Film studios that shoot products, food and liquids need to repeat a camera move exactly, many times a day, at speeds that no crane operator can match. They want a six-axis camera robot arm on its own stand, in yellow so that the crew sees it. Water, paint and syrup land on it, and it is hosed down afterwards. No cable may hang along the arm, where it could snag or enter the picture. The arm must hold its load still at full stretch for a whole take. The stand is set down on a level studio floor without drilling, but can be anchored where the site allows.

An existing cabinet supplies 200 V servo power, 24 V and control signals through one power cable and one screened signal cable, with an earth lead beside them. The usual camera weighs 8 kg, has its centre 140 mm above its base, and takes two 3/8-16 UNC screws 70 mm apart.

The maker is a medium-sized machine builder with its own machining, sheet-metal, welding, paint and assembly shops. Foundries, moulders, forges, gear cutters, heat treaters, platers and drive suppliers are within a day's drive.

| Need | Target or limit |
|---|---|
| Load at the tool face, bracket included | 25 kg |
| Tool face | ISO 9409-1-50-4-M6 |
| Reach, waist axis to wrist centre | at least 1,650 mm |
| Wrist height above the floor | 0.3 to 2.6 m |
| Speed, each axis alone: waist and shoulder / elbow / roll and bend / tool face | 180 / 230 / 360 / 750 °/s |
| Turning range: waist / forearm roll | ±150° / ±180° |
| Repeat of a move at the tool face | 0.1 mm |
| Sealing | IP67 |
| Mass: arm / arm with stand, unloaded | 240 / 550 kg |
| Floor space | 1,350 × 1,350 mm |
| Cost to build, without cabinet and camera | €22,000 |
| Volume | 500 a year |

The designer's answer:

## What full stretch asks of the joints

I number the axes J1 waist, J2 shoulder, J3 elbow, J4 roll, J5 bend and J6 tool face.

Links of 905 mm and 865 mm, with a 120 mm rise at the elbow and a 75 mm shoulder offset, reach 75 + 905 + √(865² + 120²) = 1,853 mm. At the required 1,650 mm the elbow is still bent by 55°, so the camera can move outward smoothly there.

The load hangs 1.88 m from the shoulder: 245 N × 1.88 m = 460 N m. I estimate 660 N m more for the arm's own weight. Takes are long, so this 1,120 N m counts against the rated torque, not the peak.

With the shoulder 650 mm above the mounting face, the wrist would top out at 650 + 905 + 873 = 2,428 mm if the arm stood on the floor. It needs a stand. At 540 mm high, the stand brings that to 2,968 mm.

## Keeping motors and cables inside

| Choice | Taken | Rejected, and why |
|---|---|---|
| Waist | Servo beside the axis, spur pair, hollow reducer | Servo on the axis: it blocks the only inside way up for the cables |
| Shoulder and elbow | Fork: drive from the right, hollow trunnion on the left | One-sided joint: the servo fills its centre, so the cables go outside |
| Bend and tool face | Servos in the forearm, shafts, hypoid gears | Servos at the wrist: each is 116 mm long, the fork is 86 mm wide, and the elbow would carry about 10 N m more, all it has to spare |
| Reducers | Hollow ones at J1 and J4 only | Hollow ones throughout: they cost more, and J2 and J3 pass their cables through the trunnions |

The J2 servo lies inside the upper arm's barrel and the J3 servo inside the elbow. The J4 servo lies under the elbow's rear cover.

## Torque and speed, axis by axis

Joint torque is stall torque × ratio × efficiency, taken as 85% for cycloidal and 75% for hypoid gearing.

| Axis | Ratio | Motor gives, N m | Rated, N m | Held, N m | Speed, °/s | Motor, rpm |
|---|---|---|---|---|---|---|
| J1 | 127.9 | 1,304 | 980 (reducer) | none | 205 | 4,370 |
| J2 | 121 | 1,234 | 1,225 | about 1,120 | 205 | 4,130 |
| J3 | 105 | 402 | 400 | about 390 | 260 | 4,550 |
| J4 | 68.5 | 82 | 60 | about 35 | 415 | 4,740 |
| J5 | 60 | 63 | 60 | about 35 | 415 | 4,150 |
| J6 | 30 | 31.5 | 32 | about 21 | 880 | 4,400 |

The large servos allow 4,500 rpm and the others 5,000. The loads held at the wrist are for the camera on its bracket, whose offset costs more than 25 kg at the face. J6's motor gives 0.5 N m less than the joint's rating, but the camera needs only 21 N m. The shoulder brake holds 12 × 121 = 1,450 N m and the elbow brake 5 × 105 = 525 N m, both above the static load.

Two servo sizes serve five axes, which keeps prices down. The J1 and J2 servos differ only in their brakes.

## A wrist that repeats

Play here swings the picture. The hypoid sets are lapped to 0.005 mm a flank. Each dowel hole of the gear case and pinion block is reamed H7 within a 0.02 mm zone, because those holes place the pinions against their rings. Shims and a ground spacer set the meshes.

The J6 drive crosses the wrist on a stem along the bend axis and turns the flange through a mitre pair. Bending the wrist therefore also turns J6, and the controller subtracts it.

## Keeping water out

Lip seals close the turning joints. At the waist, and on the right of the shoulder and elbow, they belong to the bought reducers. Seal tracks are hardened and ground, and chromed where weather reaches them, except on the bought J5 ring, whose track must be chromed too before release. Covers sit on 1.2 mm rubber squeezed into a 1 mm gap. O-rings of 2 mm cord lie in 1.5 mm grooves, a squeeze of a quarter.

## One harness from base to forearm

A single harness rises through the waist tube, loops through both hollow trunnions and twists through the J4 pipe. It is tied on both sides of each joint that it crosses, with 395 to 480 mm free between ties. It is renewed as one piece. Two air hoses and a tool line end on the forearm. The encoders' four backup cells sit behind their own lid on the base.

## Materials and processes at 500 a year

| Pieces | Material | Process | What it asks of the shape |
|---|---|---|---|
| Base; turret | Cast iron; ductile iron | Sand casting, milling | Draft, 3 mm stock on most machined faces, 4 on the foot |
| Upper arm, elbow, forearm, wrist, domed covers | A356 | Sand casting, milling | Walls mostly 4 to 7 mm, core openings |
| Gear cases, drive housings, pinion block | 6061-T6 | Milling | Rooms open from one or two sides |
| Output housing, adapters, hub cap | 6061-T6 | Turning, drilling | Round seats |
| Spur gears | 42CrMo4, 30 HRC | Hobbing, nitriding | No quench to move the flanks |
| Trunnions, tool flange | 42CrMo4 | Turning, grinding | Lead-ins beside the tracks |
| Stand | S235 plate and box tube | Laser, saw, welding | Flat plates, square cuts |
| Flat lids; gaskets | S235 or aluminium; NBR | Laser; die cutting | One flat outline |

Iron puts weight low, where it steadies the stand. Aluminium saves weight where the shoulder must lift it. Milling the hollow links from solid would turn most of each block into chips. Pressure-die tooling is hard to pay back at 500 a year, and the cored links would not leave such a die. The cost limit settles on sand castings.

## A stand that isn't bolted down

The feet are 940 mm apart. Arm, stand and load weigh about 515 kg, so tipping takes 515 × 9.81 × 0.47 = 2,370 N m. The stretched arm asks for about 1,200 N m at rest. The shoulder's peak of 3,060 N m could tip it, so the controller keeps moves and stops under 1,600 N m of tilt and 600 N m of slew. Eight lugs take anchors, which the stand needs until the shoulder's speed limit is set and the cabinet is known to provide it.

A waist overrun bends a 16 mm pin. At the drive's peak it sees 2,450 / 0.146 = 16.8 kN, and it is then renewed. Whether it stops the stretched arm at full speed isn't shown: the swing's energy must be worked out against what the pin absorbs in bending, and the pin enlarged if it falls short.

## Assembly and service

1. Weld and paint the stand.
2. Fit reducer, turret, gear case and servo to the base, the last two from below.
3. Lower the upper arm into its fork, slide in the trunnion from the left and the drive from the right. Build the J4 drive into the elbow on the bench, then hang the elbow the same way.
4. Build the wrist and its drives into the forearm and bolt it on.
5. Thread the harness, close the covers, bolt the arm to the stand and add the camera bracket.

The waist servo comes out through the stand's top plate. Each wrist drive comes out whole once its screws are undone and its threaded dowels are drawn.

## Check against the brief

| Target | Verdict |
|---|---|
| 25 kg at the face | Missed at full stretch when the load's centre lies more than about 40 mm ahead of the face, as a bracket puts it; with the centre at the face J3 holds about 390 of 400 N m and J2 about 1,120 of 1,225, which is to be tested over a whole take, with the heat of the sealed-in servos |
| Tool face and camera screws | Met: four M6 on a 50 mm circle; shelf holes 35 mm apart take the two screws at 70 mm |
| Reach 1,650 mm | Met: 1,853 mm |
| Wrist height 0.3 to 2.6 m | Met: from 0.24 m, with the shoulder 95° forward, to 2.97 m |
| Speeds, each axis alone | Met with the stand anchored: 205 / 260 / 415 / 880 °/s; with a full load, the shoulder's needs the anchors, and the speed limit for a free stand, still to be set, may keep it under 180 °/s with lighter loads too |
| Stand set down without drilling | Missed for now: the stand must be anchored until the shoulder's speed limit is set and the cabinet is known to provide it |
| Turning ranges | Met: ±170° and ±200° |
| Repeat 0.1 mm | Not shown: the waist's spur pair alone has 0.15 / 65.25 / 36.75 × 1,953 = 0.12 mm of play at full stretch; to be tested once that is cured |
| IP67 | To be tested |
| 240 / 550 kg | Estimated 210 / 490 kg; to be weighed |
| Floor space 1,350 mm | Met: 1,200 mm over the lugs |
| Yellow | Met from turret to wrist; base and stand are grey |
| No cable along the arm | Met with the camera, which has its own battery and transmitter; a tool fed from the forearm still needs a guided lead |
| Existing cabinet | One power cable, one signal cable and an earth lead, as asked; the buyer must confirm 5 V for the encoders |
| €22,000 | Not costed, which needs quotes before release; sand castings, shared servos, two hollow reducers and a sawn-tube stand serve it |

Weak spots, of which I accept only the second and the last (the model still lacks the larger J3 reducer, its wider seats, the shoulder's safety-rated speed limit and the cures for play):

- J3 has almost no static margin. A full 25 kg held more than about 40 mm ahead of the face is too much for it at full stretch. Before release for 25 kg it needs a larger reducer at 121 to 1, with wider seats in the elbow and upper arm, which gives 4.5 × 121 × 0.85 = 463 N m with the same servo and still allows 248 °/s. There is no room for it yet: the present reducer's 159 mm flange passes a 164 mm bore in the upper arm, and the plate over that bore ends 6 mm from the cover's equipment pads. The cheeks and covers must be laid out wider, and the elbow's folding range found again. The shoulder must then be checked with the added weight, as it has only an estimated 1,225 − 1,120 = 105 N m to spare.
- J5 and J6 can't both run at full speed the same way: their sum is limited to 5,000 / 30 × 6 = 1,000 °/s.
- An estimated 2.3 arcmin of play at J5 moves a camera centre 375 mm away by 0.25 mm, and the tool face by 0.07 mm. J5 needs a closer mesh, and the waist a split, sprung centre gear.
- If the shoulder brake alone stops a full load at full speed, the free stand reaches its tipping limit. For that duty the site must anchor it. Before release for use without anchors, a safety-rated limit must keep the shoulder to a speed from which this stop can't tip the stand. That speed has to be worked out over all poses, from the brake's highest torque and the outward pull of the swinging arm. Whether the existing cabinet can provide it must still be checked.
- The harness has its least free length, 395 mm, at the shoulder and may wear there first. Its flexing life has yet to be tested.
- With the forearm's gear cover turned down, the controller ends J3 at 76° instead of 81°.

design.py (build123d, millimetres) builds the pieces and their assembly, and ends with product, the parts list, where each made piece names the folder of its shop programs. Its other words: bodies: what moves as one, the first standing still; joins: how the copies of a body hold; joints: a tree, each at 0 in the pose drawn; couples: gears, screws, belts and cables; order: each copy with the way it comes from, and how far; show: about six seconds of the product at work; yearly: how many are made in a year; spec: the ratings, loads, sizes and flows of such a product; drives: what moves each axis; tools: tool points with their payload; harnesses: wires and cables with their ends, holds and runs, cut to length; tolerances: datums, sizes and fits that matter, by piece. Part 1 of 5:

FILE: design.py
"""Sealed six-axis arm of 25 kg payload, with a cinema camera, on a welded pedestal."""
import functools
import math
from bisect import bisect
from collections import defaultdict, namedtuple
from itertools import accumulate, count

from build123d import *


# Every link is built in its own frame: x forward, y to the robot's left, z up, with the arm upright and the forearm level.
SHOULDER_X, SHOULDER_Z = 75, 650
UPPER_ARM_L, ELBOW_RISE, FOREARM_L, FLANGE_L = 905, 120, 865, 100
POSE = {"J1": 32, "J2": -9.5, "J3": 34, "J4": 82, "J5": -13, "J6": -72}
# The controller also keeps links, camera and pedestal apart: with the gear cover turned down, it ends J3 at 76.
TRAVEL = {"J1": (-170, 170), "J2": (-100, 140), "J3": (-222, 81), "J4": (-200, 200), "J5": (-145, 145), "J6": (-270, 270)}
DRAFT = math.tan(math.radians(1.5))
STOCK = 3  # left on castings where they are machined
GASKET, GASKET_T = 1, 1.2  # the gap between a cover and its casting, and the rubber that is squeezed into it
GROOVE_W, GROOVE_H = 2.7, 1.5  # for O-rings of 2 mm cord, squeezed by a quarter
PLAY = 0.02  # off the radius of a pilot that slides into its bore
BORE_PLAY = 0.12  # on the diameter of a large milled register
PRESS, SMALL_PRESS = 0.04, 0.01  # on the diameter of a large and of a small bearing's tight seat
EDGE_BREAK = 0.3  # off the cut edges that a hand meets; it is left out of the solids
DOWEL_POSITION = 0.02  # the zone of a dowel's hole; each pair is reamed in one set-up
SHIM = 0.5  # nominal; each is chosen at assembly, to set a mesh or a preload
PITCH = {3: 0.5, 4: 0.7, 5: 0.8, 6: 1, 8: 1.25, 10: 1.5, 12: 1.75, 16: 2}
CLEARANCE = {3: 3.4, 4: 4.5, 5: 5.5, 6: 6.6, 8: 9, 10: 11, 16: 18}
COUNTERBORE = {4: 8, 5: 9.5, 6: 11, 8: 15, 10: 18, 16: 33}
CAP_HEAD = {3: (5.5, 2.5), 4: (7, 3), 5: (8.5, 4), 6: (10, 5), 8: (13, 6), 10: (16, 8)}  # ISO 4762: diameter, key
BUTTON_HEAD = {3: (5.7, 2), 4: (7.6, 2.5), 5: (9.5, 3), 6: (10.5, 4), 8: (14, 5)}  # ISO 7380
END_SCREWS = {10: (4, 8, 12, 1.6), 15: (6, 12, 18, 1.6), 19: (8, 16, 28, 3), 25: (8, 16, 28, 3)}  # by shaft: thread, length, and its washer
END_WASHERS = {4: "DIN7349", 6: "ISO7093", 8: "ISO7094"}
KEYS = {10: (3, 8, 1.8), 15: (5, 14, 3), 19: (6, 14, 3.5)}  # DIN 6885 by shaft: width and height, length, depth in the shaft

# Pedestal
PEDESTAL_H, TOP_W, TOP_T, EDGE_THREADS = 540, 800, 19.05, (-350, -280)
SOLE_W, SOLE_T, SOLE_Z = 1000, 9.53, -445
FRAME_W, TUBE_W, LEG_W, TUBE_WALL, TUBE_R = 750, 63.5, 127, 6.35, 8
PAD_W, PAD_AT, PAD_HOLE_AT = 200, 277, 40
GUSSET_L, GUSSET_T = 100, 6.35
CORNER_W, CORNER_T, CORNER_AT, FEET_AT = 110, 19.05, 445, 470  # blocks that take the feet
# Standing free, the pedestal holds 2400 N m of tilt and 950 N m of slew, and the controller keeps moves and stops under 1600 and 600.
# The waist's brake slips before the feet do. For the shoulder's full speed at full payload the site anchors the lugs, each on a packer of the lug's height.
SKID_W, SKID_AT, LUG_W, LUG_L, LUG_AT = 50.8, 485, 80, 100, 430

# Base
FOOT_W, FOOT_T, FOOT_HOLES, FOOT_STOCK = 343, 27, 300, 4
TOWER_W, TOWER_CORNER, TOWER_H, BASE_WALL = 326, 122, 334, 8
BOX_W, BOX_H, BOX_X, BOX_CEILING = 240, 292, -200, 270
BOX_PLATE_T, PLATE_T, SHEET_T = 6.35, 4.76, 1.9
DECK_Z, DECK_T, J1_MOTOR_Z, BOTTOM_Z = 296, 20, 228, 9
SOCKET_AT, AIR_INLETS, EARTH_AT = (48, 62), [(45, 128), (85, 128)], (92, 100)  # on the connector plate, seen from behind
BOARD_SIZE, BOARD_AT, STANDOFF_L, EARTH_BAR_AT = (70, 116), (62, 206), 12, (-52, 190)
BATTERY_Y, BATTERY_Z, BATTERY_LID = -173, 167, (92, 168)  # on the right side
GREASE_INLET, GREASE_OUTLET = (-181, 30, 307), (177, 52, 353)  # of J1: x, y, z on the box's roof; radius, angle, z on the turret's skirt

# Turret. An outline is a list of circles (x, z, radius) with a taut band round them.
TURRET_Z, TURRET_WALL = 338, 7
CHEEK_IN, CHEEK_OUT = 125, 192
TURRET_OUTLINE = [(146, 320, 18), (85, 651, 141), (-92, 415, 70), (-148, 320, 18)]
SKIRT_ROWS = [(330, -162, 162, 163, 2), (365, -165, 178, 173, 2.2), (405, -168, 215, 186, 2.5), (455, -172, 265, 200, 3),
              (530, -185, 320, 218, 3.4), (650, -215, 360, 235, 3.6), (830, -240, 380, 245, 3.6)]  # z, x from, x to, half width, fullness
TURRET_SLOT = [(-240, 462, 12), (-240, 820, 12), (255, 820, 12), (255, 368, 12), (205, 364, 12), (28, 462, -30), (-120, 456, -30)]
DOME_RIM = [(169, 483, 18), (88, 652, 135), (-70, 557, 18), (84, 630, 180)]
DOME_FACE = [(136, 514, 14), (101, 650, 70), (-23, 566, 14), (88, 620, 126)]
DOME_H, DOME_SEAT, DOME_POST_SEAT = 62, 11, 51
DOME_SCREWS, DOME_POST, DOME_PLUG = [(159, 751), (-9, 723), (189, 587)], (21, 556), (116, 570)
SIDE_PAD = [(70, 369, 15), (-54, 369, 15)]
EYE_BOLTS = [(110, 160, 795), (10, -160, 783)]
REAR_PAD, FRONT_PAD, FRONT_PAD_LEAN = (-105, 106, 522), (134, 0, 417), 41  # the shoulder's stops
STOP_PIN_R, STOP_PIN_D, STOP_PIN_L, STOP_PIN_OUT, STOP_SCREW_AT = 146, 16, 74, 40, (180, 0, 360)
TURRET_TIE, TURRET_EARTH = (22, 108, 464), (105, 500)

# Upper arm
BARREL_R, BARREL_Y, ARM_WALL = 123, 120, 7
FORK_IN, FORK_OUT = 105, 150
ARM_FLANGE = 5  # of the ledges that back the gaskets of covers and hatch
ARM_ROWS = [(0, -118, 118, 115, 5), (80, -115, 115, 115, 4.6), (150, -104, 102, 113, 4), (260, -94, 86, 103, 3.4), (400, -89, 80, 95, 3.2),
            (520, -90, 83, 110, 3.4), (630, -94, 91, 143, 4.4), (700, -98, 98, 147, 5), (800, -98, 98, 146, 5)]  # z, x from, x to, half width, fullness
DROP_RIM = [(0, UPPER_ARM_L, 132), (0, 720, 91)]
DROP_FACE = [(0, UPPER_ARM_L, 99), (0, 731, 65)]
DROP_H, DROP_SEAT, DROP_PLUG = 45, 10, (47, 975)
DROP_SCREWS = [(0, 640), *((s * x, z) for x, z in [(82, 716), (116, 862), (68, 1005)] for s in (1, -1))]
DROP_PADS = [[(-15, 1024), (15, 1024)], [(119, 890), (119, 920)], [(-119, 890), (-119, 920)]]  # pairs of holes for equipment
CLIP_AT, ARM_TIE, BARREL_TIE = (0, 700), (-20, 48, 244), (0, 76, 64)
ARM_PAD, ARM_PAD_Y = [(17, 219, 20), (-17, 219, 20)], 121
HATCH_X, HATCH_Z, HATCH_LEAN, HATCH_SIZE = -105, 222, 4, (104, 216)
FORK_FLOOR = [(-170, 430), (0, 585), (35, 585), (170, 460)]  # x, z

# Elbow
HUB_R, HUB_Y, NOSE_X, ELBOW_WALL, NOSE_PLUG = 99, 100, 185, 6, (164, 83, ELBOW_RISE)
ELBOW_ROWS = [(-122, -42, 216, (-98, 86), 2.8), (28, -43, 217, (-99, 87), 3), (70, -36, 216, (-99, 87), 3.3), (115, -8, 213, (-99, 87), 3.4),
              (150, 22, 207, (-95, 86), 2.9), (178, 37, 203, (-84, 83), 2.1), (NOSE_X + STOCK, 38, 202, (-82, 82), 2)]  # x, z from, z to, y from and to, fullness
BACK_AT, BACK_SEAT, BACK_T = 126, 7, 9  # the joint face of the rear cover leans at 45 degrees
BACK_RIM = [(14, -122, 57), (9, -64, 70), (18, -18, 55), (-28, -19, 56), (-20, -70, 70), (-20, -118, 59)]
BACK_EDGE = [(x, y, 40) for x, y in [(-12, -140), (21, -137), (30, -125), (39, -93), (40, -53), (35, -22), (26, -3), (1, 2), (-27, -1), (-41, -11), (-51, -49), (-51, -88),
                                     (-43, -116), (-31, -135)]]  # of the gasket
BACK_MIDDLE, BACK_SCREWS = (-5, -70), [(37, -163), (69, -64), (43, 19), (-54, 19), (-80, -70), (-44, -161)]
HUB_TIE, HUB_TIE_ANGLE = (0, -32, 64), -66  # at the hub's far end, so that the harness twists all along the J3 servo

# Forearm and wrist
FORE_X, FORE_A, FORE_B, WRIST_GAP = 188, 72, -60, 43  # root face; the two cover faces; half the fork's gap
FORE_ROWS = [(FORE_X - STOCK, -79, 79, 79, 2), (200, -79, 79, 80, 2), (235, -77, 77, 106, 2.8), (300, -72, 72, 122, 3.6), (380, -69, 69, 125, 4),
             (660, -69, 69, 125, 4), (780, -65, 65, 125, 4), (FOREARM_L + 61, -61, 61, 125, 4)]  # x, z from, z to, half width, fullness
FORK_ROOT, ROOT_SEAT = 742, FORE_X + 6
FORE_RIM = [(224, -18, 20), (262, -34, 30), (660, -24, 40), (FOREARM_L, 0, 56), (660, 24, 40), (262, 34, 30), (224, 18, 20)]
HUMPS = {"gear": (712, 660, 16, 33), "cable": (820, 610, 13, 23)}  # of the two covers: where its foot and its top end; heights beside it and over it
HUMP_RAMP = 50  # the rear of the gear cover's hump is a ramp, which folds into the upper arm's fork
FORE_BUMP = [(364, -28, 14), (468, -28, 14), (468, 28, 14), (364, 28, 14)]
COVER_BUMP, COVER_WALL, COVER_RIM, COVER_SEAT = 48, 4, 9, 6
FORE_SCREWS = [(FOREARM_L + 51.5, 0), *((x, s * z) for x, z in [(249, 56), (345, 59.5), (480, 59.5), (600, 59.5), (706, 57.7), (812, 53.6)] for s in (1, -1))]
FORE_WALL, FORE_FLANGE, FORE_TIES = 6, 10, {"middle": (445, -42, 0), "front": (595, -42, 0)}
FORE_LUG = 15  # below the joint faces: the lugs keep the holes of the covers' screws blind
WEB_X, WEB_Y = 300, -17  # where the shear web begins, and its face on the cable side
FORE_PLUG, TOOL_SOCKET, AIR_OUTLETS = (226, 48), (714, -36), [(660, -36), (686, -36)]  # x, y
WRIST_R, WRIST_A, WRIST_Y, WRIST_NOSE_R, WRIST_NOSE_X = 50, 35.5, 40.5, 39.5, 56  # the gear side is narrower by the black ring of its bearing sleeve

# Servos: flange, its corner circle, bolt circle and screw, flange thickness, spigot and its height, shaft, height of its shoulder and end,
# and the depths at which stator, brake and encoder end, with the encoder's diameter, and the brake's N m
Servo = namedtuple("Servo", "w corner pcd m t spigot nose shaft shoulder end stator brake length cap holds")
BIG = Servo(130, 165, 145, 8, 12, 110, 5, 19, 17, 33, 135, 175, 205, 76, 12)
WAIST = BIG._replace(holds=5)  # the waist holds no weight
MIDDLE = Servo(90, 116, 100, 6, 10, 80, 5, 15, 13, 29, 108, 143, 168, 60, 5)
SMALL = Servo(60, 79, 70, 5, 7, 50, 3, 10, 17, 28, 70, 96, 116, 50, 1.5)

# Cycloidal reducers: flange with its thickness, bolt circle, count and screw; body, its depth below the seat and its top;
# carrier, its top, bolt circle, count and screw; bore
Reducer = namedtuple("Reducer", "od t pcd n m body below top carrier face out_pcd out_n out_m bore")
J1_REDUCER = Reducer(268, 20, 249, 12, 10, 228, 30, 34, 190, 48, 156, 9, 10, 60)
J2_REDUCER = Reducer(221, 20, 202, 12, 10, 182, 3, 62, 160, 70, 130, 12, 10, 34)
J3_REDUCER = Reducer(159, 16, 146, 12, 6, 133, 3, 52, 118, 59, 94, 9, 8, 28)
J4_REDUCER = Reducer(147, 14, 135, 8, 6, 122, 16, 29, 90, 35, 68, 8, 6, 38)
# The input of a hollow reducer takes a centre gear: its seat, spigot, bolt circle and screw, and the bore left for the cables' tube
Centre = namedtuple("Centre", "seat spigot pcd m bore")
CENTRES = {J1_REDUCER: Centre(-36, 48, 64, 5, 42), J4_REDUCER: Centre(-25, 36, 49, 4, 30)}
J2_ADAPTER_T, J3_ADAPTER_T, J2_BORE, J3_BORE, TRUNNION_PCD, TRUNNION_SEAT = 18, 14, 176, 126, 171, 20
ADAPTER_DOWEL, J3_DRIVE_ANGLE = 60, 60
HUB_CAP_BORE, HUB_CAP_PCD, HUB_PLATE_BORE, HUB_PLATE_PCD = 226, 246, 164, 182
FEED_RIB_AT, FEED_RIB_R = 127, 15  # below J2 in the right cheek; the hub cap's seat is fed through it as it freezes
BRACKET_FOOT, BRACKET_BEND, BRACKET_ANGLE = 16, 5, 86  # from the screws to the bend, inner radius
BRACKET_L = {"Waist bracket": 170, "Cable bracket": 112}  # beyond the bend: the harness twists along them at J1 and J4

# Gearing
# Spur gears are finish-hobbed on their bores in steel that is already tempered to 30 HRC, and then gas-nitrided 0.2 deep: no quench moves their flanks.
# BACKLASH is what each tooth is thinned by, in modules.
J1_MODULE, J1_TEETH, WRIST_MODULE, J4_TEETH, WRIST_TEETH, BACKLASH = 1.5, (25, 87), 1, (26, 66), (26, 52), 0.05
J1_CENTRES, J4_CENTRES, WRIST_CENTRES = J1_MODULE * sum(J1_TEETH) / 2, WRIST_MODULE * sum(J4_TEETH) / 2, WRIST_MODULE * sum(WRIST_TEETH) / 2
MITRE_MODULE, MITRE_TEETH, MITRE_FACE, MITRE_D, MITRE_HUB = 3, 20, 14, 61.5, (22, 36)  # the hub's ends from the apex
SPLINE, SPLINE_PLAY, SPLINE_NECK, SPLINE_RELIEF = (1, 22), 0.001, 19.4, 4  # of the mitre gears, which are pushed on without play: module and teeth
RATIO = {"J1": 36.75, "J2": 121, "J3": 105, "J4": 27, "J5": 30, "J6": 15}  # of the reducer or hypoid set alone
J4_SEAT_X, J4_WALL = 141, 11
# Hypoid sets: the pinion's offset, starts and axial pitch; the radii of the ring's face; the ends of the pinion's thread from the ring's axis
Hypoid = namedtuple("Hypoid", "offset starts pitch inner outer toe heel")
HYPOIDS = {"J5": Hypoid(21, 1, 5.4, 33.5, 42.5, 26, 43), "J6": Hypoid(-19, 2, 4.9, 23.5, 32.5, 8, 25.5)}
RING_TEETH, PINION_R, ADDENDUM, DEDENDUM, LAPPED_PLAY = 30, 8.4, 1.4, 1.7, 0.005  # the play is that of one flank
JOURNAL_AT, BLOCK_AT, BLOCK_WEB, BLOCK_L, THRUST_W, NUT_W = 44, 85, 12, 39, 9, 7.6  # along a pinion, from the ring's axis
COUPLING_D, COUPLING_L, COUPLING_HUB, COUPLING_AT = 30, 35, 11, BLOCK_AT + BLOCK_L + 7
PINION_Y, CHEEK_FLOOR, CABLE_FLOOR, J5_DRIVE_X, J6_DRIVE_X, HOUSING_T = 67, 51, 56, 395, 570, 33
SHAFT_D, SHAFT_WALL = 12.7, 1.5
CROSS_BORE, CROSS_PCD, RING_BEARING_Y, TAIL_BEARING_Y, OUTPUT_BORE, SPACER_L = 44, 59, 37, 39, 62, 6.5
WRIST_TRACK, WRIST_SEAT, TAIL_SEAT, OUTPUT_SEAT = 68, 70 + SMALL_PRESS, 35 - SMALL_PRESS, 25 + SMALL_PRESS
STOP_R, STOP_ANGLE, STOP_Y, STOP_SIZE = 171, 22.5, 86, (30, 38, 16)  # the elbow's stop block
STOP_PAD, SHOULDER_PAD = (22, 14, 5), (40, 28, 8)

# Camera bracket, from the tool flange
RAIL_T, RAIL_W, RAIL_Z, SHELF_L, SHELF_T, BRACE_T = 20, 100, (-185, 95), 280, 16, 6.35


# ---------------------------------------------------------------- shapes that many pieces use

X, Y, Z = Vector(1, 0, 0), Vector(0, 1, 0), Vector(0, 0, 1)
UPRIGHT = Plane((0, 0, 0), x_dir=Z, z_dir=Y)  # rows along z, parted at y = 0
LEVEL = Plane((0, 0, 0), x_dir=X, z_dir=-Y)  # rows along x, parted at y = 0


def side(y):
    return Plane.XZ.offset(-y)


def level(z):
    return Plane.XY.offset(z)


def across(x):
    return Plane.YZ.offset(x)


def place(at, up, x_dir=None):
    return Plane(Vector(at), x_dir=x_dir, z_dir=up).location


def band(circles, inset=0.0):
    """The arcs (start, middle, end, radius) of a taut band that runs anticlockwise round circles; a negative radius is a hollow."""
    circles = [(x, y, r - inset) for x, y, r in circles]
    ways = [math.atan2(b[1] - a[1], b[0] - a[0]) - math.acos((a[2] - b[2]) / math.dist(a[:2], b[:2])) for a, b in zip(circles, circles[1:] + circles[:1])]
    arcs = []
    for (x, y, r), start, end in zip(circles, ways[-1:] + ways, ways):
        turn = (end - start) % math.tau if r > 0 else -((start - end) % math.tau)
        arcs.append((*((x + r * math.cos(start + f * turn), y + r * math.sin(start + f * turn)) for f in (0, 0.5, 1)), r))
    return arcs


def outline(circles, plane=Plane.XY, inset=0.0):
    if len(circles) == 1:
        x, y, r = circles[0]
        return Wire.make_circle(r - inset, Plane(plane.from_local_coords((x, y)), plane.x_dir, plane.z_dir))
    arcs = [[plane.from_local_coords(p) for p in arc[:3]] for arc in band(circles, inset)]
    return Wire([e for a, b in zip(arcs, arcs[1:] + arcs[:1]) for e in (Edge.make_three_point_arc(*a), Edge.make_line(a[2], b[0]))])


def oblong(x0, x1, y0, y1, r):
    return [(x0 + r, y0 + r, r), (x1 - r, y0 + r, r), (x1 - r, y1 - r, r), (x0 + r, y1 - r, r)]


def square(w, r):
    return oblong(-w / 2, w / 2, -w / 2, w / 2, r)


def slab(circles, a, b, inset=0.0, planes=side):
    """An outline extruded from level a to level b."""
    return Solid.extrude(Face(outline(circles, planes(a), inset)), planes(b).origin - planes(a).origin)


def drafted(circles, a, b, inset=0.0, slope=DRAFT, edge=0, planes=side):
    """An outline that has its size at level b and widens toward level a; its edge at b may be rounded."""
    solid = Solid.make_loft([outline(circles, planes(a), inset - slope * abs(b - a)), outline(circles, planes(b), inset)], ruled=True)
    return solid.fillet(edge, solid.faces().sort_by(Axis(planes(a).origin, planes(b).origin - planes(a).origin))[-1].edges()) if edge else solid


def parted(circles, half, inset=0.0, slope=DRAFT):
    """An outline across a casting, drafted both ways from the parting at y = 0."""
    return Solid.make_loft([outline(circles, side(y), inset - slope * (half - abs(y))) for y in (-half, 0, half)], ruled=True)


# Flanks of covers, blended into the face or meeting it in a crease: share of the height, share of the way in
BLENDED = [(0, 0), (0.26, 0.1), (0.52, 0.29), (0.76, 0.54), (0.93, 0.79), (1, 1)]
CREASED = [(0, 0), (0.25, 0.1), (0.48, 0.29), (0.7, 0.54), (0.87, 0.79), (1, 1)]


def dome(rim, face, a, b, inset=0.0, steps=BLENDED):
    """A crowned cover from the outline rim at y = a to the flat outline face at y = b."""
    return Solid.make_loft([outline([tuple(u + (v - u) * f for u, v in zip(p, q)) for p, q in zip(rim, face)], side(a + (b - a) * h), inset) for h, f in steps])


def section(x, y0, y1, z0, z1, n, slope):
    """A rounded section at x. n: 2 an ellipse, 3 full, 6 nearly square. Both halves lean in from z = 0 by slope."""
    y, half, edges = (y0 + y1) / 2, (y1 - y0) / 2, []
    for high in (z1, z0):
        lean = min(slope * abs(high), 0.6 * half)
        turns = [k * math.pi / 400 for k in range(401)]
        rise = [abs(math.sin(t)) ** (2 / n) if 0 < k < 400 else 0 for k, t in enumerate(turns)]
        fine = [(y + (half - lean * r) * math.copysign(abs(math.cos(t)) ** (2 / n), math.cos(t)), high * r) for t, r in zip(turns, rise)]
        run = [0, *accumulate(math.dist(a, b) for a, b in zip(fine, fine[1:]))]
        spots = [(bisect(run, s := run[-1] * k / 12) - 1, s) for k in range(1, 12)]
        points = [fine[0], *([u + (v - u) * (s - run[i]) / (run[i + 1] - run[i]) for u, v in zip(fine[i], fine[i + 1])] for i, s in spots), fine[-1]]
        ways = [Vector(0, -lean, way * high).normalized() * (run[-1] / 12) for way in (1, -1)]
        edges.append(Edge.make_spline([Vector(x, *p) for p in points], ways, parameters=list(range(13)), scale=False))
    return Wire(edges)


def rounded(row, depth, how):
    """Rows that close an end over depth, as a "dome" or as a "barrel" about the pull."""
    x, y0, y1, z0, z1, n = row
    y, rows = (y0 + y1) / 2, []
    for f in (0.12, 0.2, 0.3, 0.4, 0.5, 0.6, 0.7, 0.8, 0.87, 0.93, 0.97, 0.99, 1):
        wide = math.sqrt(f) * (1 - (1 - f) ** 4) if how == "dome" else 1 - (1 - f) ** 4 * 1.3
        rows.append((x + depth * (1 - math.sqrt(1 - f * f)), y + (y0 - y) * f, y + (y1 - y) * f, z0 * wide, z1 * wide, n))
    return rows


def even(rows):
    """Rows at even steps, on curves that pass through the given ones and never overshoot them."""
    steps = [math.hypot(b[0] - a[0], max(abs(v - u) for u, v in zip(a[1:5], b[1:5]))) for a, b in zip(rows, rows[1:])]
    rates = [[(v - u) / h for u, v in zip(a, b)] for a, b, h in zip(rows, rows[1:], steps)]
    slopes = [rates[0], *([2 * p * q / (p + q) if p * q > 0 else 0 for p, q in zip(a, b)] for a, b in zip(rates, rates[1:])), rates[-1]]
    out, n = [], min(max(round(sum(steps) / 20), 20), 40)
    for i in range(n):
        s, k = i * sum(steps) / (n - 1), 0
        while k < len(steps) - 1 and s > steps[k]:
            s, k = s - steps[k], k + 1
        t, h = s / steps[k], steps[k]
        out.append([(1 + 2 * t) * (1 - t) ** 2 * a + t * (1 - t) ** 2 * h * p + t * t * (3 - 2 * t) * b + t * t * (t - 1) * h * q
                    for a, b, p, q in zip(rows[k], rows[k + 1], slopes[k], slopes[k + 1])])
    return out


def body(rows, at, wall=0.0, start=None, end=None):
    """A smooth solid through rows; with wall, the room inside it. start, end: (depth, "dome" or "barrel") closes that end."""
    rows = [(x, a, b, *(sorted(v * at.z_dir.Y for v in w) if isinstance(w, tuple) else (-w, w)), n) for x, a, b, w, n in rows]
    beside = lambda k: (rows[max(k - 1, 0)], rows[min(k + 1, len(rows) - 1)])
    rate = lambda k, i: (beside(k)[1][i] - beside(k)[0][i]) / (beside(k)[1][0] - beside(k)[0][0])
    rows = [(r[0], *(r[i] + wall * math.hypot(1, rate(k, i)) * (1 if i % 2 else -1) for i in range(1, 5)), r[5]) for k, r in enumerate(rows)]
    if start:
        rows = rounded((rows[0][0] + wall, *rows[0][1:]), start[0] - wall, start[1]) + rows[1:]
    if end:
        rows = rows[:-1] + rounded((rows[-1][0] - wall, *rows[-1][1:]), wall - end[0], end[1])[::-1]
    rows = even(rows)
    return Solid.make_loft([at * section(*r, DRAFT * min(math.hypot(1, max(abs(rate(k, 1)), abs(rate(k, 2)))), 4)) for k, r in enumerate(rows)])


def rod(at, up, d, length):
    return Solid.make_cylinder(d / 2, length, Plane(Vector(at), z_dir=up))


def block(x0, x1, y0, y1, z0, z1, edge=0):
    solid = Solid.make_box(x1 - x0, y1 - y0, z1 - z0, Plane((x0, y0, z0)))
    return solid.fillet(edge, solid.edges()) if edge else solid


def tie_finger(root):
    """A headed finger that lies along a bundle and takes its tie."""
    with BuildPart() as finger:
        add([root, block(-4, 4, 7, 14, -16, 8), slab(oblong(-8, 8, 7, 14, 2), 7, 14)])
    return finger.part


def tie_bridge(at, along, across_way, span):
    return place(at, along, across_way) * tie_finger(slab(oblong(7, 14, -22, -10, 3), -span, span, planes=across))


def tie_post(at, along, across_way, height, width=12):
    return place(at, along, across_way) * tie_finger(slab(oblong(-width / 2, width / 2, -22, -10, 3), 7, height))


def chamfered(profile):
    """The corners of a half section (r, z), where a third number breaks that corner."""
    corners = []
    for before, (r, z, *c), after in zip(profile[-1:] + profile, profile, profile[1:] + profile[:1]):
        corners += [tuple(u + (v - u) * c[0] / math.dist((r, z), p[:2]) for u, v in zip((r, z), p)) for p in (before, after)] if c else [(r, z)]
    return corners


def half_section(profile):
    with BuildSketch(Plane.XZ) as half:
        with BuildLine():
            Polyline(*chamfered(profile), close=True)
        make_face()
    return half.sketch


def annulus(bore, d, z0, z1, c=0.3):
    return [(bore / 2, z0, c), (d / 2, z0, c), (d / 2, z1, c), (bore / 2, z1, c)]


def polar(r, angle):
    return r * math.cos(math.radians(angle)), r * math.sin(math.radians(angle))


def flank(module, teeth, backlash):
    """Radius and half angle of an involute tooth of 20 degrees, from root to tip."""
    pitch = module * teeth / 2
    base, root, tip = pitch * math.cos(math.radians(20)), pitch - 1.25 * module, pitch + module
    involute = lambda r: math.tan(a := math.acos(min(base / r, 1))) - a
    half = (math.pi * module / 2 - backlash) / (2 * pitch) + involute(pitch)
    return [(r, math.degrees(half - involute(r))) for r in (root + (tip - root) * k / 5 for k in range(6))]


def gear_face(module, teeth, thinned=BACKLASH):
    edges, step, half = [], 360 / teeth, flank(module, teeth, thinned * module)
    for k in range(teeth):
        rise, fall = ([Vector(polar(r, k * step + s * a)) for r, a in half] for s in (-1, 1))
        edges += [Edge.make_spline(rise), Edge.make_line(rise[-1], fall[-1]), Edge.make_spline(fall[::-1]), Edge.make_line(fall[0], polar(half[0][0], (k + 1) * step - half[0][1]))]
    return Face(Wire(edges))


def on(plane, points):
    return [plane.from_local_coords(tuple(p[:2])) for p in points]


def ring(pcd, n, start=0, centre=(0, 0)):
    return [(centre[0] + x, centre[1] + y) for x, y in (polar(pcd / 2, start + 360 * k / n) for k in range(n))]


def grid(xs, ys, centre=(0, 0)):
    return [(centre[0] + x, centre[1] + y) for x in xs for y in ys]


def shifted(points, by):
    return [(x + by[0], y + by[1], *r) for x, y, *r in points]


def lugs(points, r, centre, reach=16):
    """Bosses round screws, each run out to the wall that lies away from centre."""
    ways = [(Vector(p) - Vector(centre)).normalized() * reach for p in points]
    return [[(x, y, r), (x + w.X, y + w.Y, r)] for (x, y), w in zip(points, ways)]


# ---------------------------------------------------------------- machined features

# A hole or bore starts at each point of "at" and goes against "up"; a face or pocket has its floor in the plane "at".
# A piece's cuts also place its screws and drive the machines.
Cut = namedtuple("Cut", "kind up at d depth pitch blind sink cored lead rim reach", defaults=(0, False, None, 0, 0, None, 0))


def drilled(up, at, d, depth, sink=None, blind=False):
    return Cut("drill", up, at, d, depth, blind=blind, sink=sink)


def passed(up, seats, m, grip, sunk=0):
    """Clearance holes under the heads of screws, which may be sunk."""
    return drilled(up, seats, CLEARANCE[m], grip, (COUNTERBORE[m], sunk) if sunk else None)


def reamed(up, at, d, depth, blind=False):
    return Cut("ream", up, at, d, depth, blind=blind)


def tapped(up, at, m, depth, blind=True, pitch=0, sink=None, reach=0):
    """With reach, the tap's drill goes on so far as a passage."""
    return Cut("tap", up, at, m, depth, pitch or PITCH[m], blind, sink, reach=reach)


def bored(up, at, d, depth, cored=0, lead=0):
    """A bore that is opened from the diameter cored; a seat has a lead-in."""
    return Cut("bore", up, [Vector(at)], d, depth, cored=cored, lead=lead)


def sealed_bore(name, up, at, d, depth, cored=0):
    """A register with the seat of an O-ring at its mouth."""
    return {f"{name} O-ring": bored(up, at, round(d) + 2 * GROOVE_W, GROOVE_H, cored), f"{name} bore": bored(up, Vector(at) - up * GROOVE_H, d, depth - GROOVE_H, cored, 0.5)}


def line_bored(up, at, d, depth):
    """One pass of the boring head through two roughed seats."""
    return Cut("line", up, [Vector(at)], d, depth)


def back_faced(up, at, d, depth, through):
    return Cut("back", up, [Vector(at)], d, depth, cored=through)


def faced(up, plane, rim, depth=STOCK, width=0):
    """With width, only a band along the rim holds metal."""
    return Cut("face", up, plane, width, depth, rim=rim)


def pocket(up, plane, rim, depth=STOCK, width=0):
    return Cut("pocket", up, plane, width, depth, rim=rim)


def rebate(up, plane, rim, depth):
    """Takes a narrow step off all that lies outside the rim."""
    return Cut("rebate", up, plane, 0, depth, rim=rim)


def pilot(cut):
    """Diameter and full depth of a hole's drill, which may go before a tap or a reamer."""
    if cut.kind == "drill":
        return cut.d, cut.depth + 0.5
    if cut.kind == "tap":
        return round(cut.d - cut.pitch + 0.01, 1), cut.reach or cut.depth + 2.5 * cut.pitch
    return round(cut.d) - (0.2 if cut.d <= 13 else 0.5), cut.depth + 2


def machine(cuts):
    for cut in cuts.values():
        if cut.rim:
            rim = outline(cut.rim, cut.at)
            area = Face(outline(cut.rim, cut.at, -10), [rim]) if cut.kind == "rebate" else Face(rim)
            extrude(area, cut.depth + 1, dir=cut.up, mode=Mode.SUBTRACT, clean=False)
            continue
        r = cut.d / 2
        profile = [(0, 0), *([(r + cut.lead, 0), (r, -cut.lead)] if cut.lead else [(r, 0)]), (r, -cut.depth), (0, -cut.depth)]
        if cut.sink:
            profile[:1] = [(0, cut.sink[1]), (cut.sink[0] / 2, cut.sink[1]), (cut.sink[0] / 2, 0)]
        if cut.blind:
            d, depth = pilot(cut)
            profile[-1:] = [(d / 2, -cut.depth), (d / 2, -depth), (0, -depth - d / 2 * math.tan(math.radians(31 if cut.reach else 20)))]
        tool = Solid.revolve(Face(Wire.make_polygon([(x, 0, z) for x, z in profile])), 360, Axis.Z)
        add([place(p, cut.up) * tool for p in cut.at], mode=Mode.SUBTRACT, clean=False)


def threads(cuts):
    return [{"male": False, "d": c.d, "pitch": c.pitch, "from": p, "to": p - c.up * c.depth} for c in cuts.values() if c.kind == "tap" for p in c.at]


def shaft_seats(d, shoulder, journal, end):
    """Part of a profile: a tight seat for bearings, then a sliding one for a gear."""
    return [((d + SMALL_PRESS) / 2, shoulder), ((d + SMALL_PRESS) / 2, journal), (d / 2 - 0.01, journal + math.copysign(1, end - journal)), (d / 2 - 0.01, end, 0.5)]


def key_seat(shaft, z):
    return Plane((shaft / 2 - KEYS[shaft][2], 0, z), x_dir=Z, z_dir=X)


def key_rim(shaft, tight=0):
    w, length, _ = KEYS[shaft]
    return [(s * (length - w) / 2, 0, (w - tight) / 2) for s in (-1, 1)]


def end_thread(shaft, z, up=Z):
    return {"end thread": tapped(up, [Z * z], *END_SCREWS[shaft][:2])}


def shaft_end(shaft, key_z, end_z):
    """The keyway (P9) and the end thread that hold a gear."""
    return {"keyway": pocket(X, key_seat(shaft, key_z), key_rim(shaft, 0.02), KEYS[shaft][2]), **end_thread(shaft, end_z)}


def plug_port(up, at, depth):
    return tapped(up, [Vector(p) for p in at], 10, depth, False, 1, (18, 6))


def keyway_top(shaft):
    return shaft / 2 - KEYS[shaft][2] + KEYS[shaft][0] + 0.25


def keyway(shaft, z0, z1):
    return block(0, keyway_top(shaft), -KEYS[shaft][0] / 2, KEYS[shaft][0] / 2, z0, z1)


def turned(profile, cuts={}, groove=None):
    """groove: its diameter, and the levels of its two sides."""
    with BuildPart() as piece:
        revolve(half_section(profile), Axis.Z)
        if groove:
            d, low, high = groove
            revolve(half_section([(d / 2, low), (d, low), (d, high), (d / 2, high)]), Axis.Z, mode=Mode.SUBTRACT)
        machine(cuts)
    return piece.part


def machined(casting, cuts):
    with BuildPart() as piece:
        add(casting, clean=False)
        machine(cuts)
    return piece.part


def cored(skin, core, cuts):
    return machined(skin - core, cuts)


def holes(points, d):
    return [[(x, y, d / 2)] for x, y in points]


def flat(thickness, rim, windows=(), cuts={}):
    with BuildPart() as piece:
        extrude(Face(outline(rim), [outline(w) for w in windows]), thickness, dir=Z)
        machine(cuts)
    return piece.part


def gasket(rim, window, screws, m, inset=0, bosses=()):
    with BuildSketch() as opening:
        add(Face(outline(window, inset=inset)))
        for boss in bosses:
            add(Face(outline(boss)), mode=Mode.SUBTRACT)
    with BuildPart() as piece:
        extrude(Face(outline(rim), [outline(w) for w in holes(screws, CLEARANCE[m])]), GASKET_T, dir=Z)
        extrude(opening.sketch, GASKET_T, dir=Z, mode=Mode.SUBTRACT)
    return piece.part


# ---------------------------------------------------------------- the skin: each casting's outside, with its machining stock

BATTERY_FACE = Plane((0, BATTERY_Y, BATTERY_Z), x_dir=X, z_dir=-Y)
BATTERY_RIM = oblong(-BATTERY_LID[0] / 2, BATTERY_LID[0] / 2, -BATTERY_LID[1] / 2, BATTERY_LID[1] / 2, 7)
OUTLET_WAY = Vector(polar(1, GREASE_OUTLET[1]))
OUTLET_AT = OUTLET_WAY * GREASE_OUTLET[0] + Z * GREASE_OUTLET[2]


@functools.cache
def base_skin():
    with BuildPart() as skin:
        add(drafted(oblong(BOX_X - STOCK, -60, -BOX_W / 2, BOX_W / 2, 3), -FOOT_STOCK, TOWER_H - 12, slope=0.02, planes=level))
        split(bisect_by=Plane((BOX_X, 0, BOX_H), z_dir=(-1, 0, 3)), keep=Keep.BOTTOM)  # the box's sloping roof
        add(drafted(square(TOWER_W, TOWER_CORNER), -FOOT_STOCK, TOWER_H, slope=0.02, edge=4, planes=level))
        fillet(skin.edges(Select.NEW).filter_by_position(Axis.Z, 0, TOWER_H), 6)
        add(drafted(oblong(-FOOT_W / 2, FOOT_W / 2, -FOOT_W / 2, FOOT_W / 2, 14), -FOOT_STOCK, FOOT_T, inset=0.6, slope=0.02, edge=3, planes=level))
        add(drafted([(*GREASE_INLET[:2], 12), (-160, GREASE_INLET[1], 12)], BOX_H - 4, GREASE_INLET[2] + 2, slope=0.1, edge=1.5, planes=level))
        add(BATTERY_FACE * drafted(BATTERY_RIM, -14, STOCK, slope=0.1, planes=level))
    return skin.part


@functools.cache
def turret_skin():
    with BuildPart() as skin:
        add(parted(TURRET_OUTLINE, CHEEK_OUT + STOCK))
        fillet([e for k in (0, -1) for e in skin.faces().sort_by(Axis.Y)[k].edges()], 6)
        add(body(SKIRT_ROWS, UPRIGHT), mode=Mode.INTERSECT)
        for s in (1, -1):
            add(drafted(SIDE_PAD, s * 140, s * (CHEEK_OUT + STOCK), slope=0.15))  # pads for the transport brackets
        add(parted([(-38, 716, 12), (-36, 655, 12), (20, 700, 12)], CHEEK_OUT - 10))  # lug with the J2 zero mark
        for x, y, z in EYE_BOLTS:
            add(drafted(oblong(x - 19, x + 19, z - 45, z + 1, 4), math.copysign(CHEEK_IN - 20, y), y + math.copysign(20, y)))
        add(parted(oblong(-186, -140, TURRET_Z - 14, 402, 6), 12))  # lug with the J1 zero mark
        add(Solid.make_cone(8, 20, 12, Plane(OUTLET_AT, z_dir=-OUTLET_WAY)))
        add(Solid.make_cone(6, 12, 12, Plane(STOP_SCREW_AT, z_dir=-X)))
        add(parted(oblong(-300, 300, TURRET_Z - 1.5, 900, 10), 200, slope=0.02), mode=Mode.INTERSECT)
    return skin.part


@functools.cache
def turret_slot(wall=0):
    return slab(TURRET_SLOT[::-1], -CHEEK_IN - wall, CHEEK_IN + wall, -wall)


HATCH = Pos(HATCH_X, 0, HATCH_Z) * Rot(0, HATCH_LEAN, 0)


@functools.cache
def arm_skin():
    with BuildPart() as skin:
        add(body(ARM_ROWS, UPRIGHT))
        add(parted(DROP_RIM, FORK_OUT + STOCK, -1))
        fillet(skin.edges(Select.NEW), 5)
        for s in (1, -1):
            add(drafted(ARM_PAD, s * 95, s * ARM_PAD_Y, slope=0.15, edge=3))
            fillet(skin.edges(Select.NEW), 6)
        add(parted([(0, 0, BARREL_R)], BARREL_Y + STOCK))
        add(HATCH * parted(oblong(-STOCK, 36, -HATCH_SIZE[1] / 2 - 4, HATCH_SIZE[1] / 2 + 4, 5), HATCH_SIZE[0] / 2 + 2))
    return skin.part


@functools.cache
def arm_slot(wall=0):
    """The gap of the fork: a U that falls away to both sides, so that the forearm can fold far."""
    return Solid.make_loft([outline(oblong(-FORK_IN, FORK_IN, z - 0.45 * wall, 1120, 70), Plane.YZ.offset(x), -wall) for x, z in FORK_FLOOR], ruled=True)


@functools.cache
def elbow_shell(wall=0):
    return body(ELBOW_ROWS, LEVEL, wall, start=(122, "dome"))


@functools.cache
def elbow_skin():
    with BuildPart() as skin:
        add(elbow_shell())
        add(parted([(0, 0, HUB_R)], HUB_Y + STOCK))
        fillet(skin.edges(Select.NEW), 8)
        add(drafted([(p.X, p.Z, 5) for p in on(STOP_SEAT, oblong(-15, 15, -19, 19, 5))][::-1], 30, STOP_Y + STOCK, slope=0.03))  # pad for the stop block
        add(parted(oblong(-300, NOSE_X + 1, -300, 400, 10), 110, slope=0.018), mode=Mode.INTERSECT)
        add(Rot(0, -45, 0) * parted(oblong(-300, 400, -300, BACK_AT + STOCK, 10), 110, slope=0.018), mode=Mode.INTERSECT)
    return skin.part


@functools.cache
def forearm_skin():
    with BuildPart() as skin:
        add(body(FORE_ROWS, LEVEL, end=(61, "barrel")))
        add(parted(oblong(FORE_X + 1, 1000, -200, 200, 10), 148), mode=Mode.INTERSECT)
        for y, s in ((FORE_A, 1), (FORE_B, -1)):
            add(drafted(oblong(FORE_X + 13, 1000, -150, 150, 10), y + s * 80, y + s * STOCK, slope=0.05), mode=Mode.SUBTRACT)
    return skin.part


def forearm_slot(wall=0):
    return slab(oblong(FORK_ROOT, 960, -WRIST_GAP, WRIST_GAP, 10), -100, 100, -wall, level)


def hump(tip, inset, ramp=0):
    half = [(224 + ramp, 18, 20 - inset / 2), (262 + ramp, 34, 30 - inset / 2), (tip - 30, 34, 30 - inset / 2)]
    half = [(x + inset / 2, z - inset / 2 - max(x - 680, 0) / 18, r) for x, z, r in half]
    return [(x, -z, r) for x, z, r in half] + half[::-1]


def forearm_cover_skin(kind, wall=0):
    """Its joint face lies at y = 0. With wall: the room under it."""
    foot, top, low, high = HUMPS[kind]
    with BuildPart() as skin:
        add(drafted(FORE_RIM, -STOCK - wall, low - wall, COVER_RIM if wall else 0.5, 0.05, 2 if wall else 5))
        for boss in holes(FORE_SCREWS, 14) if wall else ():
            add(drafted(boss, low, -STOCK - wall), mode=Mode.SUBTRACT)
        add(dome([(x, z, r - 2.4 * wall) for x, z, r in hump(foot, 3)], hump(top, 18, HUMP_RAMP if kind == "gear" else 0), low - 8 - wall, high - wall))
        if kind == "gear":
            add(drafted(FORE_BUMP, high - 3 - wall, COVER_BUMP - wall, 5 + wall, 0.2, 7 - wall))
    return skin.part


@functools.cache
def wrist_skin():
    with BuildPart() as skin:
        add(parted([(0, 0, WRIST_R)], WRIST_Y + STOCK))
        add(slab([(0, 0, WRIST_NOSE_R)], 0, WRIST_NOSE_X + STOCK, planes=across))
        fillet(skin.edges(Select.NEW), 3)
        add(parted(oblong(-100, WRIST_NOSE_X + 1.5, -100, 100, 10), 50), mode=Mode.INTERSECT)
        split(bisect_by=side(WRIST_A + STOCK))
    return skin.part


# ---------------------------------------------------------------- standard parts and bought units

def hexagon(af, z0, z1):
    return Solid.extrude(Face(Wire.make_polygon([(*polar(af / math.sqrt(3), 60 * k), z0) for k in range(6)])), Z * (z1 - z0))


def make_cap_screw(m, length, head=None):
    d, key = head or CAP_HEAD[m]
    with BuildPart() as screw:
        revolve(half_section([(0, -length), (m / 2, -length, m / 10), (m / 2, 0), (d / 2, 0), (d / 2, m, m / 10), (0, m)]), Axis.Z)
        add(hexagon(key, 0.45 * m, m), mode=Mode.SUBTRACT)
    return screw.part


def make_button_screw(m, length):
    (d, key), h = BUTTON_HEAD[m], 0.55 * m
    with BuildPart() as screw:
        with BuildSketch(Plane.XZ):
            with BuildLine():
                shank = Polyline((0.3 * d, h), (0, h), (0, -length), (0.4 * m, -length), (m / 2, m / 10 - length), (m / 2, 0), (d / 2, 0), (d / 2, 0.15 * h))
                RadiusArc(shank @ 0, shank @ 1, d / 2)
            make_face()
        revolve(axis=Axis.Z)
        add(hexagon(key, 0.4 * h, h), mode=Mode.SUBTRACT)
    return screw.part


def make_set_screw():
    with BuildPart() as screw:
        revolve(half_section([(0, -25), (3, -25, 0.6), (3, 0), (0, 0)]), Axis.Z)
        add(hexagon(3, -3.5, 0), mode=Mode.SUBTRACT)
    return screw.part


def make_base_bolt():
    with BuildPart() as bolt:
        revolve(half_section([(0, -120), (8, -120, 1.5), (8, 0), (0, 0)]), Axis.Z)
        add(hexagon(24, 0, 10))
    return bolt.part


def make_nut(m, af, height):
    with BuildPart() as nut:
        revolve(half_section([(m / 2, 0), (0.58 * af, 0, af / 12), (0.58 * af, height, af / 12), (m / 2, height)]), Axis.Z)
        add(hexagon(af, 0, height), mode=Mode.INTERSECT)
    return nut.part


def make_washer(bore, d, t):
    return turned(annulus(bore, d, 0, t, 0.1))


def make_end_washer(shaft):
    m, _, d, t = END_SCREWS[shaft]
    return make_washer(m + 0.4, d, t)


def make_dowel(d, length):
    return turned([(0, 0), (d / 2, 0, d / 12), (d / 2, length, d / 12), (0, length)])


PULL_DOWEL_L = 20
PULL_DOWEL_CUTS = {"thread": tapped(Z, [Z * PULL_DOWEL_L], 4, 6)}


def make_pull_dowel():
    return machined(make_dowel(6 + SMALL_PRESS, PULL_DOWEL_L), PULL_DOWEL_CUTS)


STANDOFF_CUTS = {"thread": tapped(Z, [Z * STANDOFF_L], 3, 6)}


def make_standoff():
    """Its head and groove, which clinch it into the plate, are left off"""
    return turned([(0, 0), (2.1, 0), (2.1, STANDOFF_L, 0.1), (0, STANDOFF_L)], STANDOFF_CUTS)


def make_spring_pin(length):
    half = length / 2
    with BuildPart() as pin:
        revolve(half_section([(0.9, -half), (1.5, -half, 0.3), (1.5, half, 0.3), (0.9, half)]), Axis.Z)
        add(block(-0.18, 0.18, -2, 0, -half, half), mode=Mode.SUBTRACT)
    return pin.part


def make_key(shaft):
    return flat(KEYS[shaft][0], key_rim(shaft))


def make_o_ring(bore, cord):
    with BuildPart() as o_ring:
        Torus((bore + cord) / 2, cord / 2)
    return o_ring.part


def make_shaft_seal(d, od, w):
    """Its open side looks up; the lip is drawn 0.1 into the shaft."""
    r, h = d / 2 - 0.1, (od - d) / 2 + 0.1
    shape = [(0.93, 0), (1, 0.1), (1, 0.9), (0.93, 1), (0.72, 1), (0.72, 0.28), (0.4, 0.28), (0.4, 0.95), (0.23, 0.95), (0, 0.72), (0.2, 0.28), (0.2, 0)]
    return turned([(r + a * h, b * w) for a, b in shape])


def make_end_cap():
    """Its open side looks up."""
    return turned([(0, 0), (17.5, 0, 0.5), (17.5, 7, 0.5), (15.5, 7), (15.5, 1.5), (0, 1.5)])


def make_bearing_ring(bore, d, w, parting, outer):
    """The rolling elements are drawn as one ridge on the inner ring"""
    r, h = parting / 2 + (0.03 if outer else -0.03), (d - bore) / 16
    seat = d / 2 if outer else bore / 2
    return turned([(seat, 0, 0.3), (r, 0), (r, w / 2 - h), (r + h, w / 2), (r, w / 2 + h), (r, w), (seat, w, 0.3)])


def make_needle_bearing(bore, d, w):
    """Cup and needles are drawn as one"""
    return turned(annulus(bore + PLAY, d, 0, w))


# Taper roller bearings: bore, diameter; widths of the whole, the cone and the cup; roller and count; angles of the cup's race and of the rollers;
# the level of the cones' apex, and its distance from a roller's middle. The cup's back is z = 0.
Taper = namedtuple("Taper", "bore d width cone cup roller n angle lean apex distance")
TAPERS = {"32005": Taper(25, 47, 15, 15, 11.5, 5.2, 19, 15.996, 13.995, -65.17, 74.429), "30202": Taper(15, 35, 11.75, 11, 10, 4.7, 14, 13.134, 11.067, -57.987, 65.118)}


def make_taper_cup(size):
    slope, standing = math.tan(math.radians(size.angle)), (Align.CENTER, Align.CENTER, Align.MIN)
    with BuildPart() as cup:
        Cylinder(size.d / 2, size.cup, align=standing)
        fillet(cup.edges().filter_by(GeomType.CIRCLE).sort_by(Axis.Z)[0], 0.6)
        Cone(0.04 - size.apex * slope, 0.04 + (size.cup - size.apex) * slope, size.cup, align=standing, mode=Mode.SUBTRACT)
    return cup.part


def make_taper_cone(size):
    half, long, front = math.radians(size.angle - size.lean), 0.68 * size.cone, size.width - size.cone
    low, high = size.width - 0.87 * size.cone, size.width - 0.19 * size.cone  # the race lies between two ribs
    r_low, r_high = ((z - size.apex) * math.tan(math.radians(size.lean) - half) + 0.05 for z in (low, high))
    cage, flare, sheet = (size.bore + size.d) / 4 + 0.2 * size.roller, 0.41 * size.cone * math.tan(math.radians(size.lean)), 0.12 * size.roller
    with BuildPart() as cone:
        with Locations((0, 0, (low + high) / 2)):
            Cone(cage - flare, cage + flare, 0.82 * size.cone)
            Cone(cage - flare - sheet, cage + flare - sheet, 0.82 * size.cone, mode=Mode.SUBTRACT)
        with Locations(*[Rot(0, 0, 360 * k / size.n) * Pos(0, 0, size.apex) * Rot(0, size.lean, 0) * Pos(0, 0, size.distance) for k in range(size.n)]):
            Cone((size.distance - long / 2) * math.tan(half), (size.distance + long / 2) * math.tan(half), long)
        with BuildSketch(Plane.XZ):
            Polygon((size.bore / 2, front), (r_low + sheet, front), (r_low + sheet, low), (r_low, low), (r_high, high), (r_high + 0.35 * size.roller, high),
                    (r_high + 0.35 * size.roller, size.width), (size.bore / 2, size.width), align=None)
        revolve(axis=Axis.Z)
        fillet(cone.edges().filter_by(GeomType.CIRCLE).group_by(Axis.Z)[-1].sort_by(SortBy.RADIUS)[0], 0.6)
    return cone.part


THRUST_R, THRUST_T = 9.5, 3.2  # of the balls' circle and of a washer


def make_thrust_washer(on_shaft):
    """ISO 104, size 51101; the balls are drawn as one ridge under the shaft's washer"""
    race, r = THRUST_W - THRUST_T, THRUST_R
    return turned([(6, THRUST_W, 0.3), (6, race), (r - 2, race), (r - 0.5, THRUST_T + PLAY), (r + 0.5, THRUST_T + PLAY), (r + 2, race), (13, race), (13, THRUST_W, 0.3)]
                  if on_shaft else annulus(13, 26, 0, THRUST_T))

PINION_NUT_CUTS = {"thread": tapped(Z, [Z * NUT_W], 12, NUT_W, False, 1)}


def make_pinion_nut():
    """A deep 17 mm socket reaches it through the seal's seat."""
    with BuildPart() as nut:
        revolve(half_section([(6, 0), (10, 0, 1.6), (10, 6, 1), (8, 6), (8, NUT_W, 0.8), (6, NUT_W)]), Axis.Z)
        add(hexagon(17, 0, NUT_W), mode=Mode.INTERSECT)
    return nut.part


CLAMP_SCREWS = {"pinion": (10.5, COUPLING_HUB / 2), "shaft": (10.5, COUPLING_L - COUPLING_HUB / 2)}
COUPLING_CUTS = {"seats": drilled(-X, on(across(-4), CLAMP_SCREWS.values()), CLEARANCE[4], 4, (7.4, 12)),
                 "pin": drilled(X, [Vector(COUPLING_D / 2, 0, COUPLING_L - COUPLING_HUB / 2)], 3, COUPLING_D),
                 **{name: tapped(-X, on(across(0.5), [at]), 4, 12, False) for name, at in CLAMP_SCREWS.items()}}


def make_coupling():
    """Its two clamping hubs, one keyed and one pinned, slide on the spider between them, and are drawn in one with it"""
    r, near, far = COUPLING_D / 2, COUPLING_HUB, COUPLING_L - COUPLING_HUB
    with BuildPart() as coupling:
        revolve(half_section([(5, 0, 0.3), (r, 0, 0.5), (r, near), (r - 0.5, near), (r - 0.5, far), (r, far), (r, COUPLING_L, 0.5), (SHAFT_D / 2, COUPLING_L, 0.3),
                              (SHAFT_D / 2, far - 1), (5, far - 1)]), Axis.Z)
        add([keyway(10, 0, near), *(block(-0.5, 0.5, 0, r + 1, z, z + COUPLING_HUB) for z in (0, far))], mode=Mode.SUBTRACT)
        machine(COUPLING_CUTS)
    return coupling.part


def make_plug():
    with BuildPart() as plug:
        revolve(half_section([(0, -8), (5, -8, 0.6), (5, 0), (7, 0), (7, 3, 0.5), (0, 3)]), Axis.Z)
        add(hexagon(5, -2, 3), mode=Mode.SUBTRACT)
    return plug.part


def make_taper_plug():
    with BuildPart() as plug:
        revolve(half_section([(0, -8), (5, -8, 0.6), (5, 0, 0.3), (0, 0)]), Axis.Z)
        add(hexagon(5, -4, 0), mode=Mode.SUBTRACT)
    return plug.part


GREASE_FITTING_H = 16


def make_grease_fitting():
    with BuildPart() as fitting:
        add([rod((0, 0, -7), Z, 10, 9), hexagon(12, 2, 9), rod((0, 0, 9), Z, 11.5, GREASE_FITTING_H - 9)])
        add([rod((0, 0, -7), Z, 4, 12), rod((0, 0, 4), Z, 6, GREASE_FITTING_H)], mode=Mode.SUBTRACT)
    return fitting.part


def make_eye_bolt():
    with BuildPart() as bolt:
        revolve(half_section([(0, -17), (5, -17, 1), (5, 0), (12.5, 0), (12.5, 4), (8, 8), (0, 8)]), Axis.Z)
        with Locations(Plane((0, 0, 23), z_dir=Y)):
            Torus(17.5, 5)
    return bolt.part


def make_levelling_foot():
    with BuildPart() as foot:
        revolve(half_section([(0, 0), (40, 0), (40, 5), (15, 20), (9, 20), (9, 27), (8, 27), (8, 85, 1.5), (0, 85)]), Axis.Z)
        add(hexagon(24, 26, 35))
    return foot.part


CLIP_D, CLIP_Z = 13, 8.8


def make_clip_band():
    with BuildPart() as clip:
        add(slab([(0, CLIP_Z, CLIP_Z)], -6, 6))
        add(slab(oblong(0, 20.5, -6, 6, 2), 0, 1.8, planes=level))
        add([rod((0, -6, CLIP_Z), Y, CLIP_D + 3, 12), rod((14.5, 0, 0), Z, 5.3, 2)], mode=Mode.SUBTRACT)
    return clip.part


def make_clip_liner():
    return turned(annulus(CLIP_D, CLIP_D + 3, -7.2, 7.2))


# Servos

def servo_section(servo, z0, z1):
    """The body is square, with its corners cut back so that a key reaches the flange's screws."""
    half = servo.pcd / 2 - CAP_HEAD[servo.m][0] / 2 - 1
    return block(-servo.w / 2, servo.w / 2, -servo.w / 2, servo.w / 2, z0, z1) & (Rot(0, 0, 45) * block(-half, half, -half, half, z0, z1))


def servo_sockets(servo):
    """The mouths of the power socket (Mega-Fit 2x3 on the large servo, Mini-Fit 2x3 on the others) and of the encoder's (Micro-Fit 2x3)."""
    return Vector(servo.w / 2 + 4, 0, -(servo.stator + servo.brake) / 2), Vector(servo.cap / 2 + 4, 0, -(servo.brake + servo.length) / 2)


def rotor_cuts(servo):
    return shaft_end(servo.shaft, (servo.shoulder + servo.end) / 2, servo.end)


def make_stator(servo):
    journal, rotor = servo.shaft / 2 + 2.05, servo.w / 4 + 0.4
    with BuildPart() as stator:
        add(servo_section(servo, -servo.stator, -servo.t))
        add(block(-servo.w / 2, servo.w / 2, -servo.w / 2, servo.w / 2, -servo.t, 0) & rod((0, 0, 0), -Z, servo.corner, servo.t))
        revolve(half_section([(0, 0), (servo.spigot / 2 - PLAY, 0), (servo.spigot / 2 - PLAY, servo.nose, 0.5), (0, servo.nose)]), Axis.Z)
        revolve(half_section([(0, servo.nose), (journal, servo.nose), (journal, -18), (rotor, -18), (rotor, 10 - servo.stator), (journal, 10 - servo.stator),
                              (journal, -servo.stator), (0, -servo.stator)]), Axis.Z, mode=Mode.SUBTRACT)
        machine({"screws": passed(-Z, on(level(-servo.t), ring(servo.pcd, 4, 45)), servo.m, servo.t)})
    return stator.part
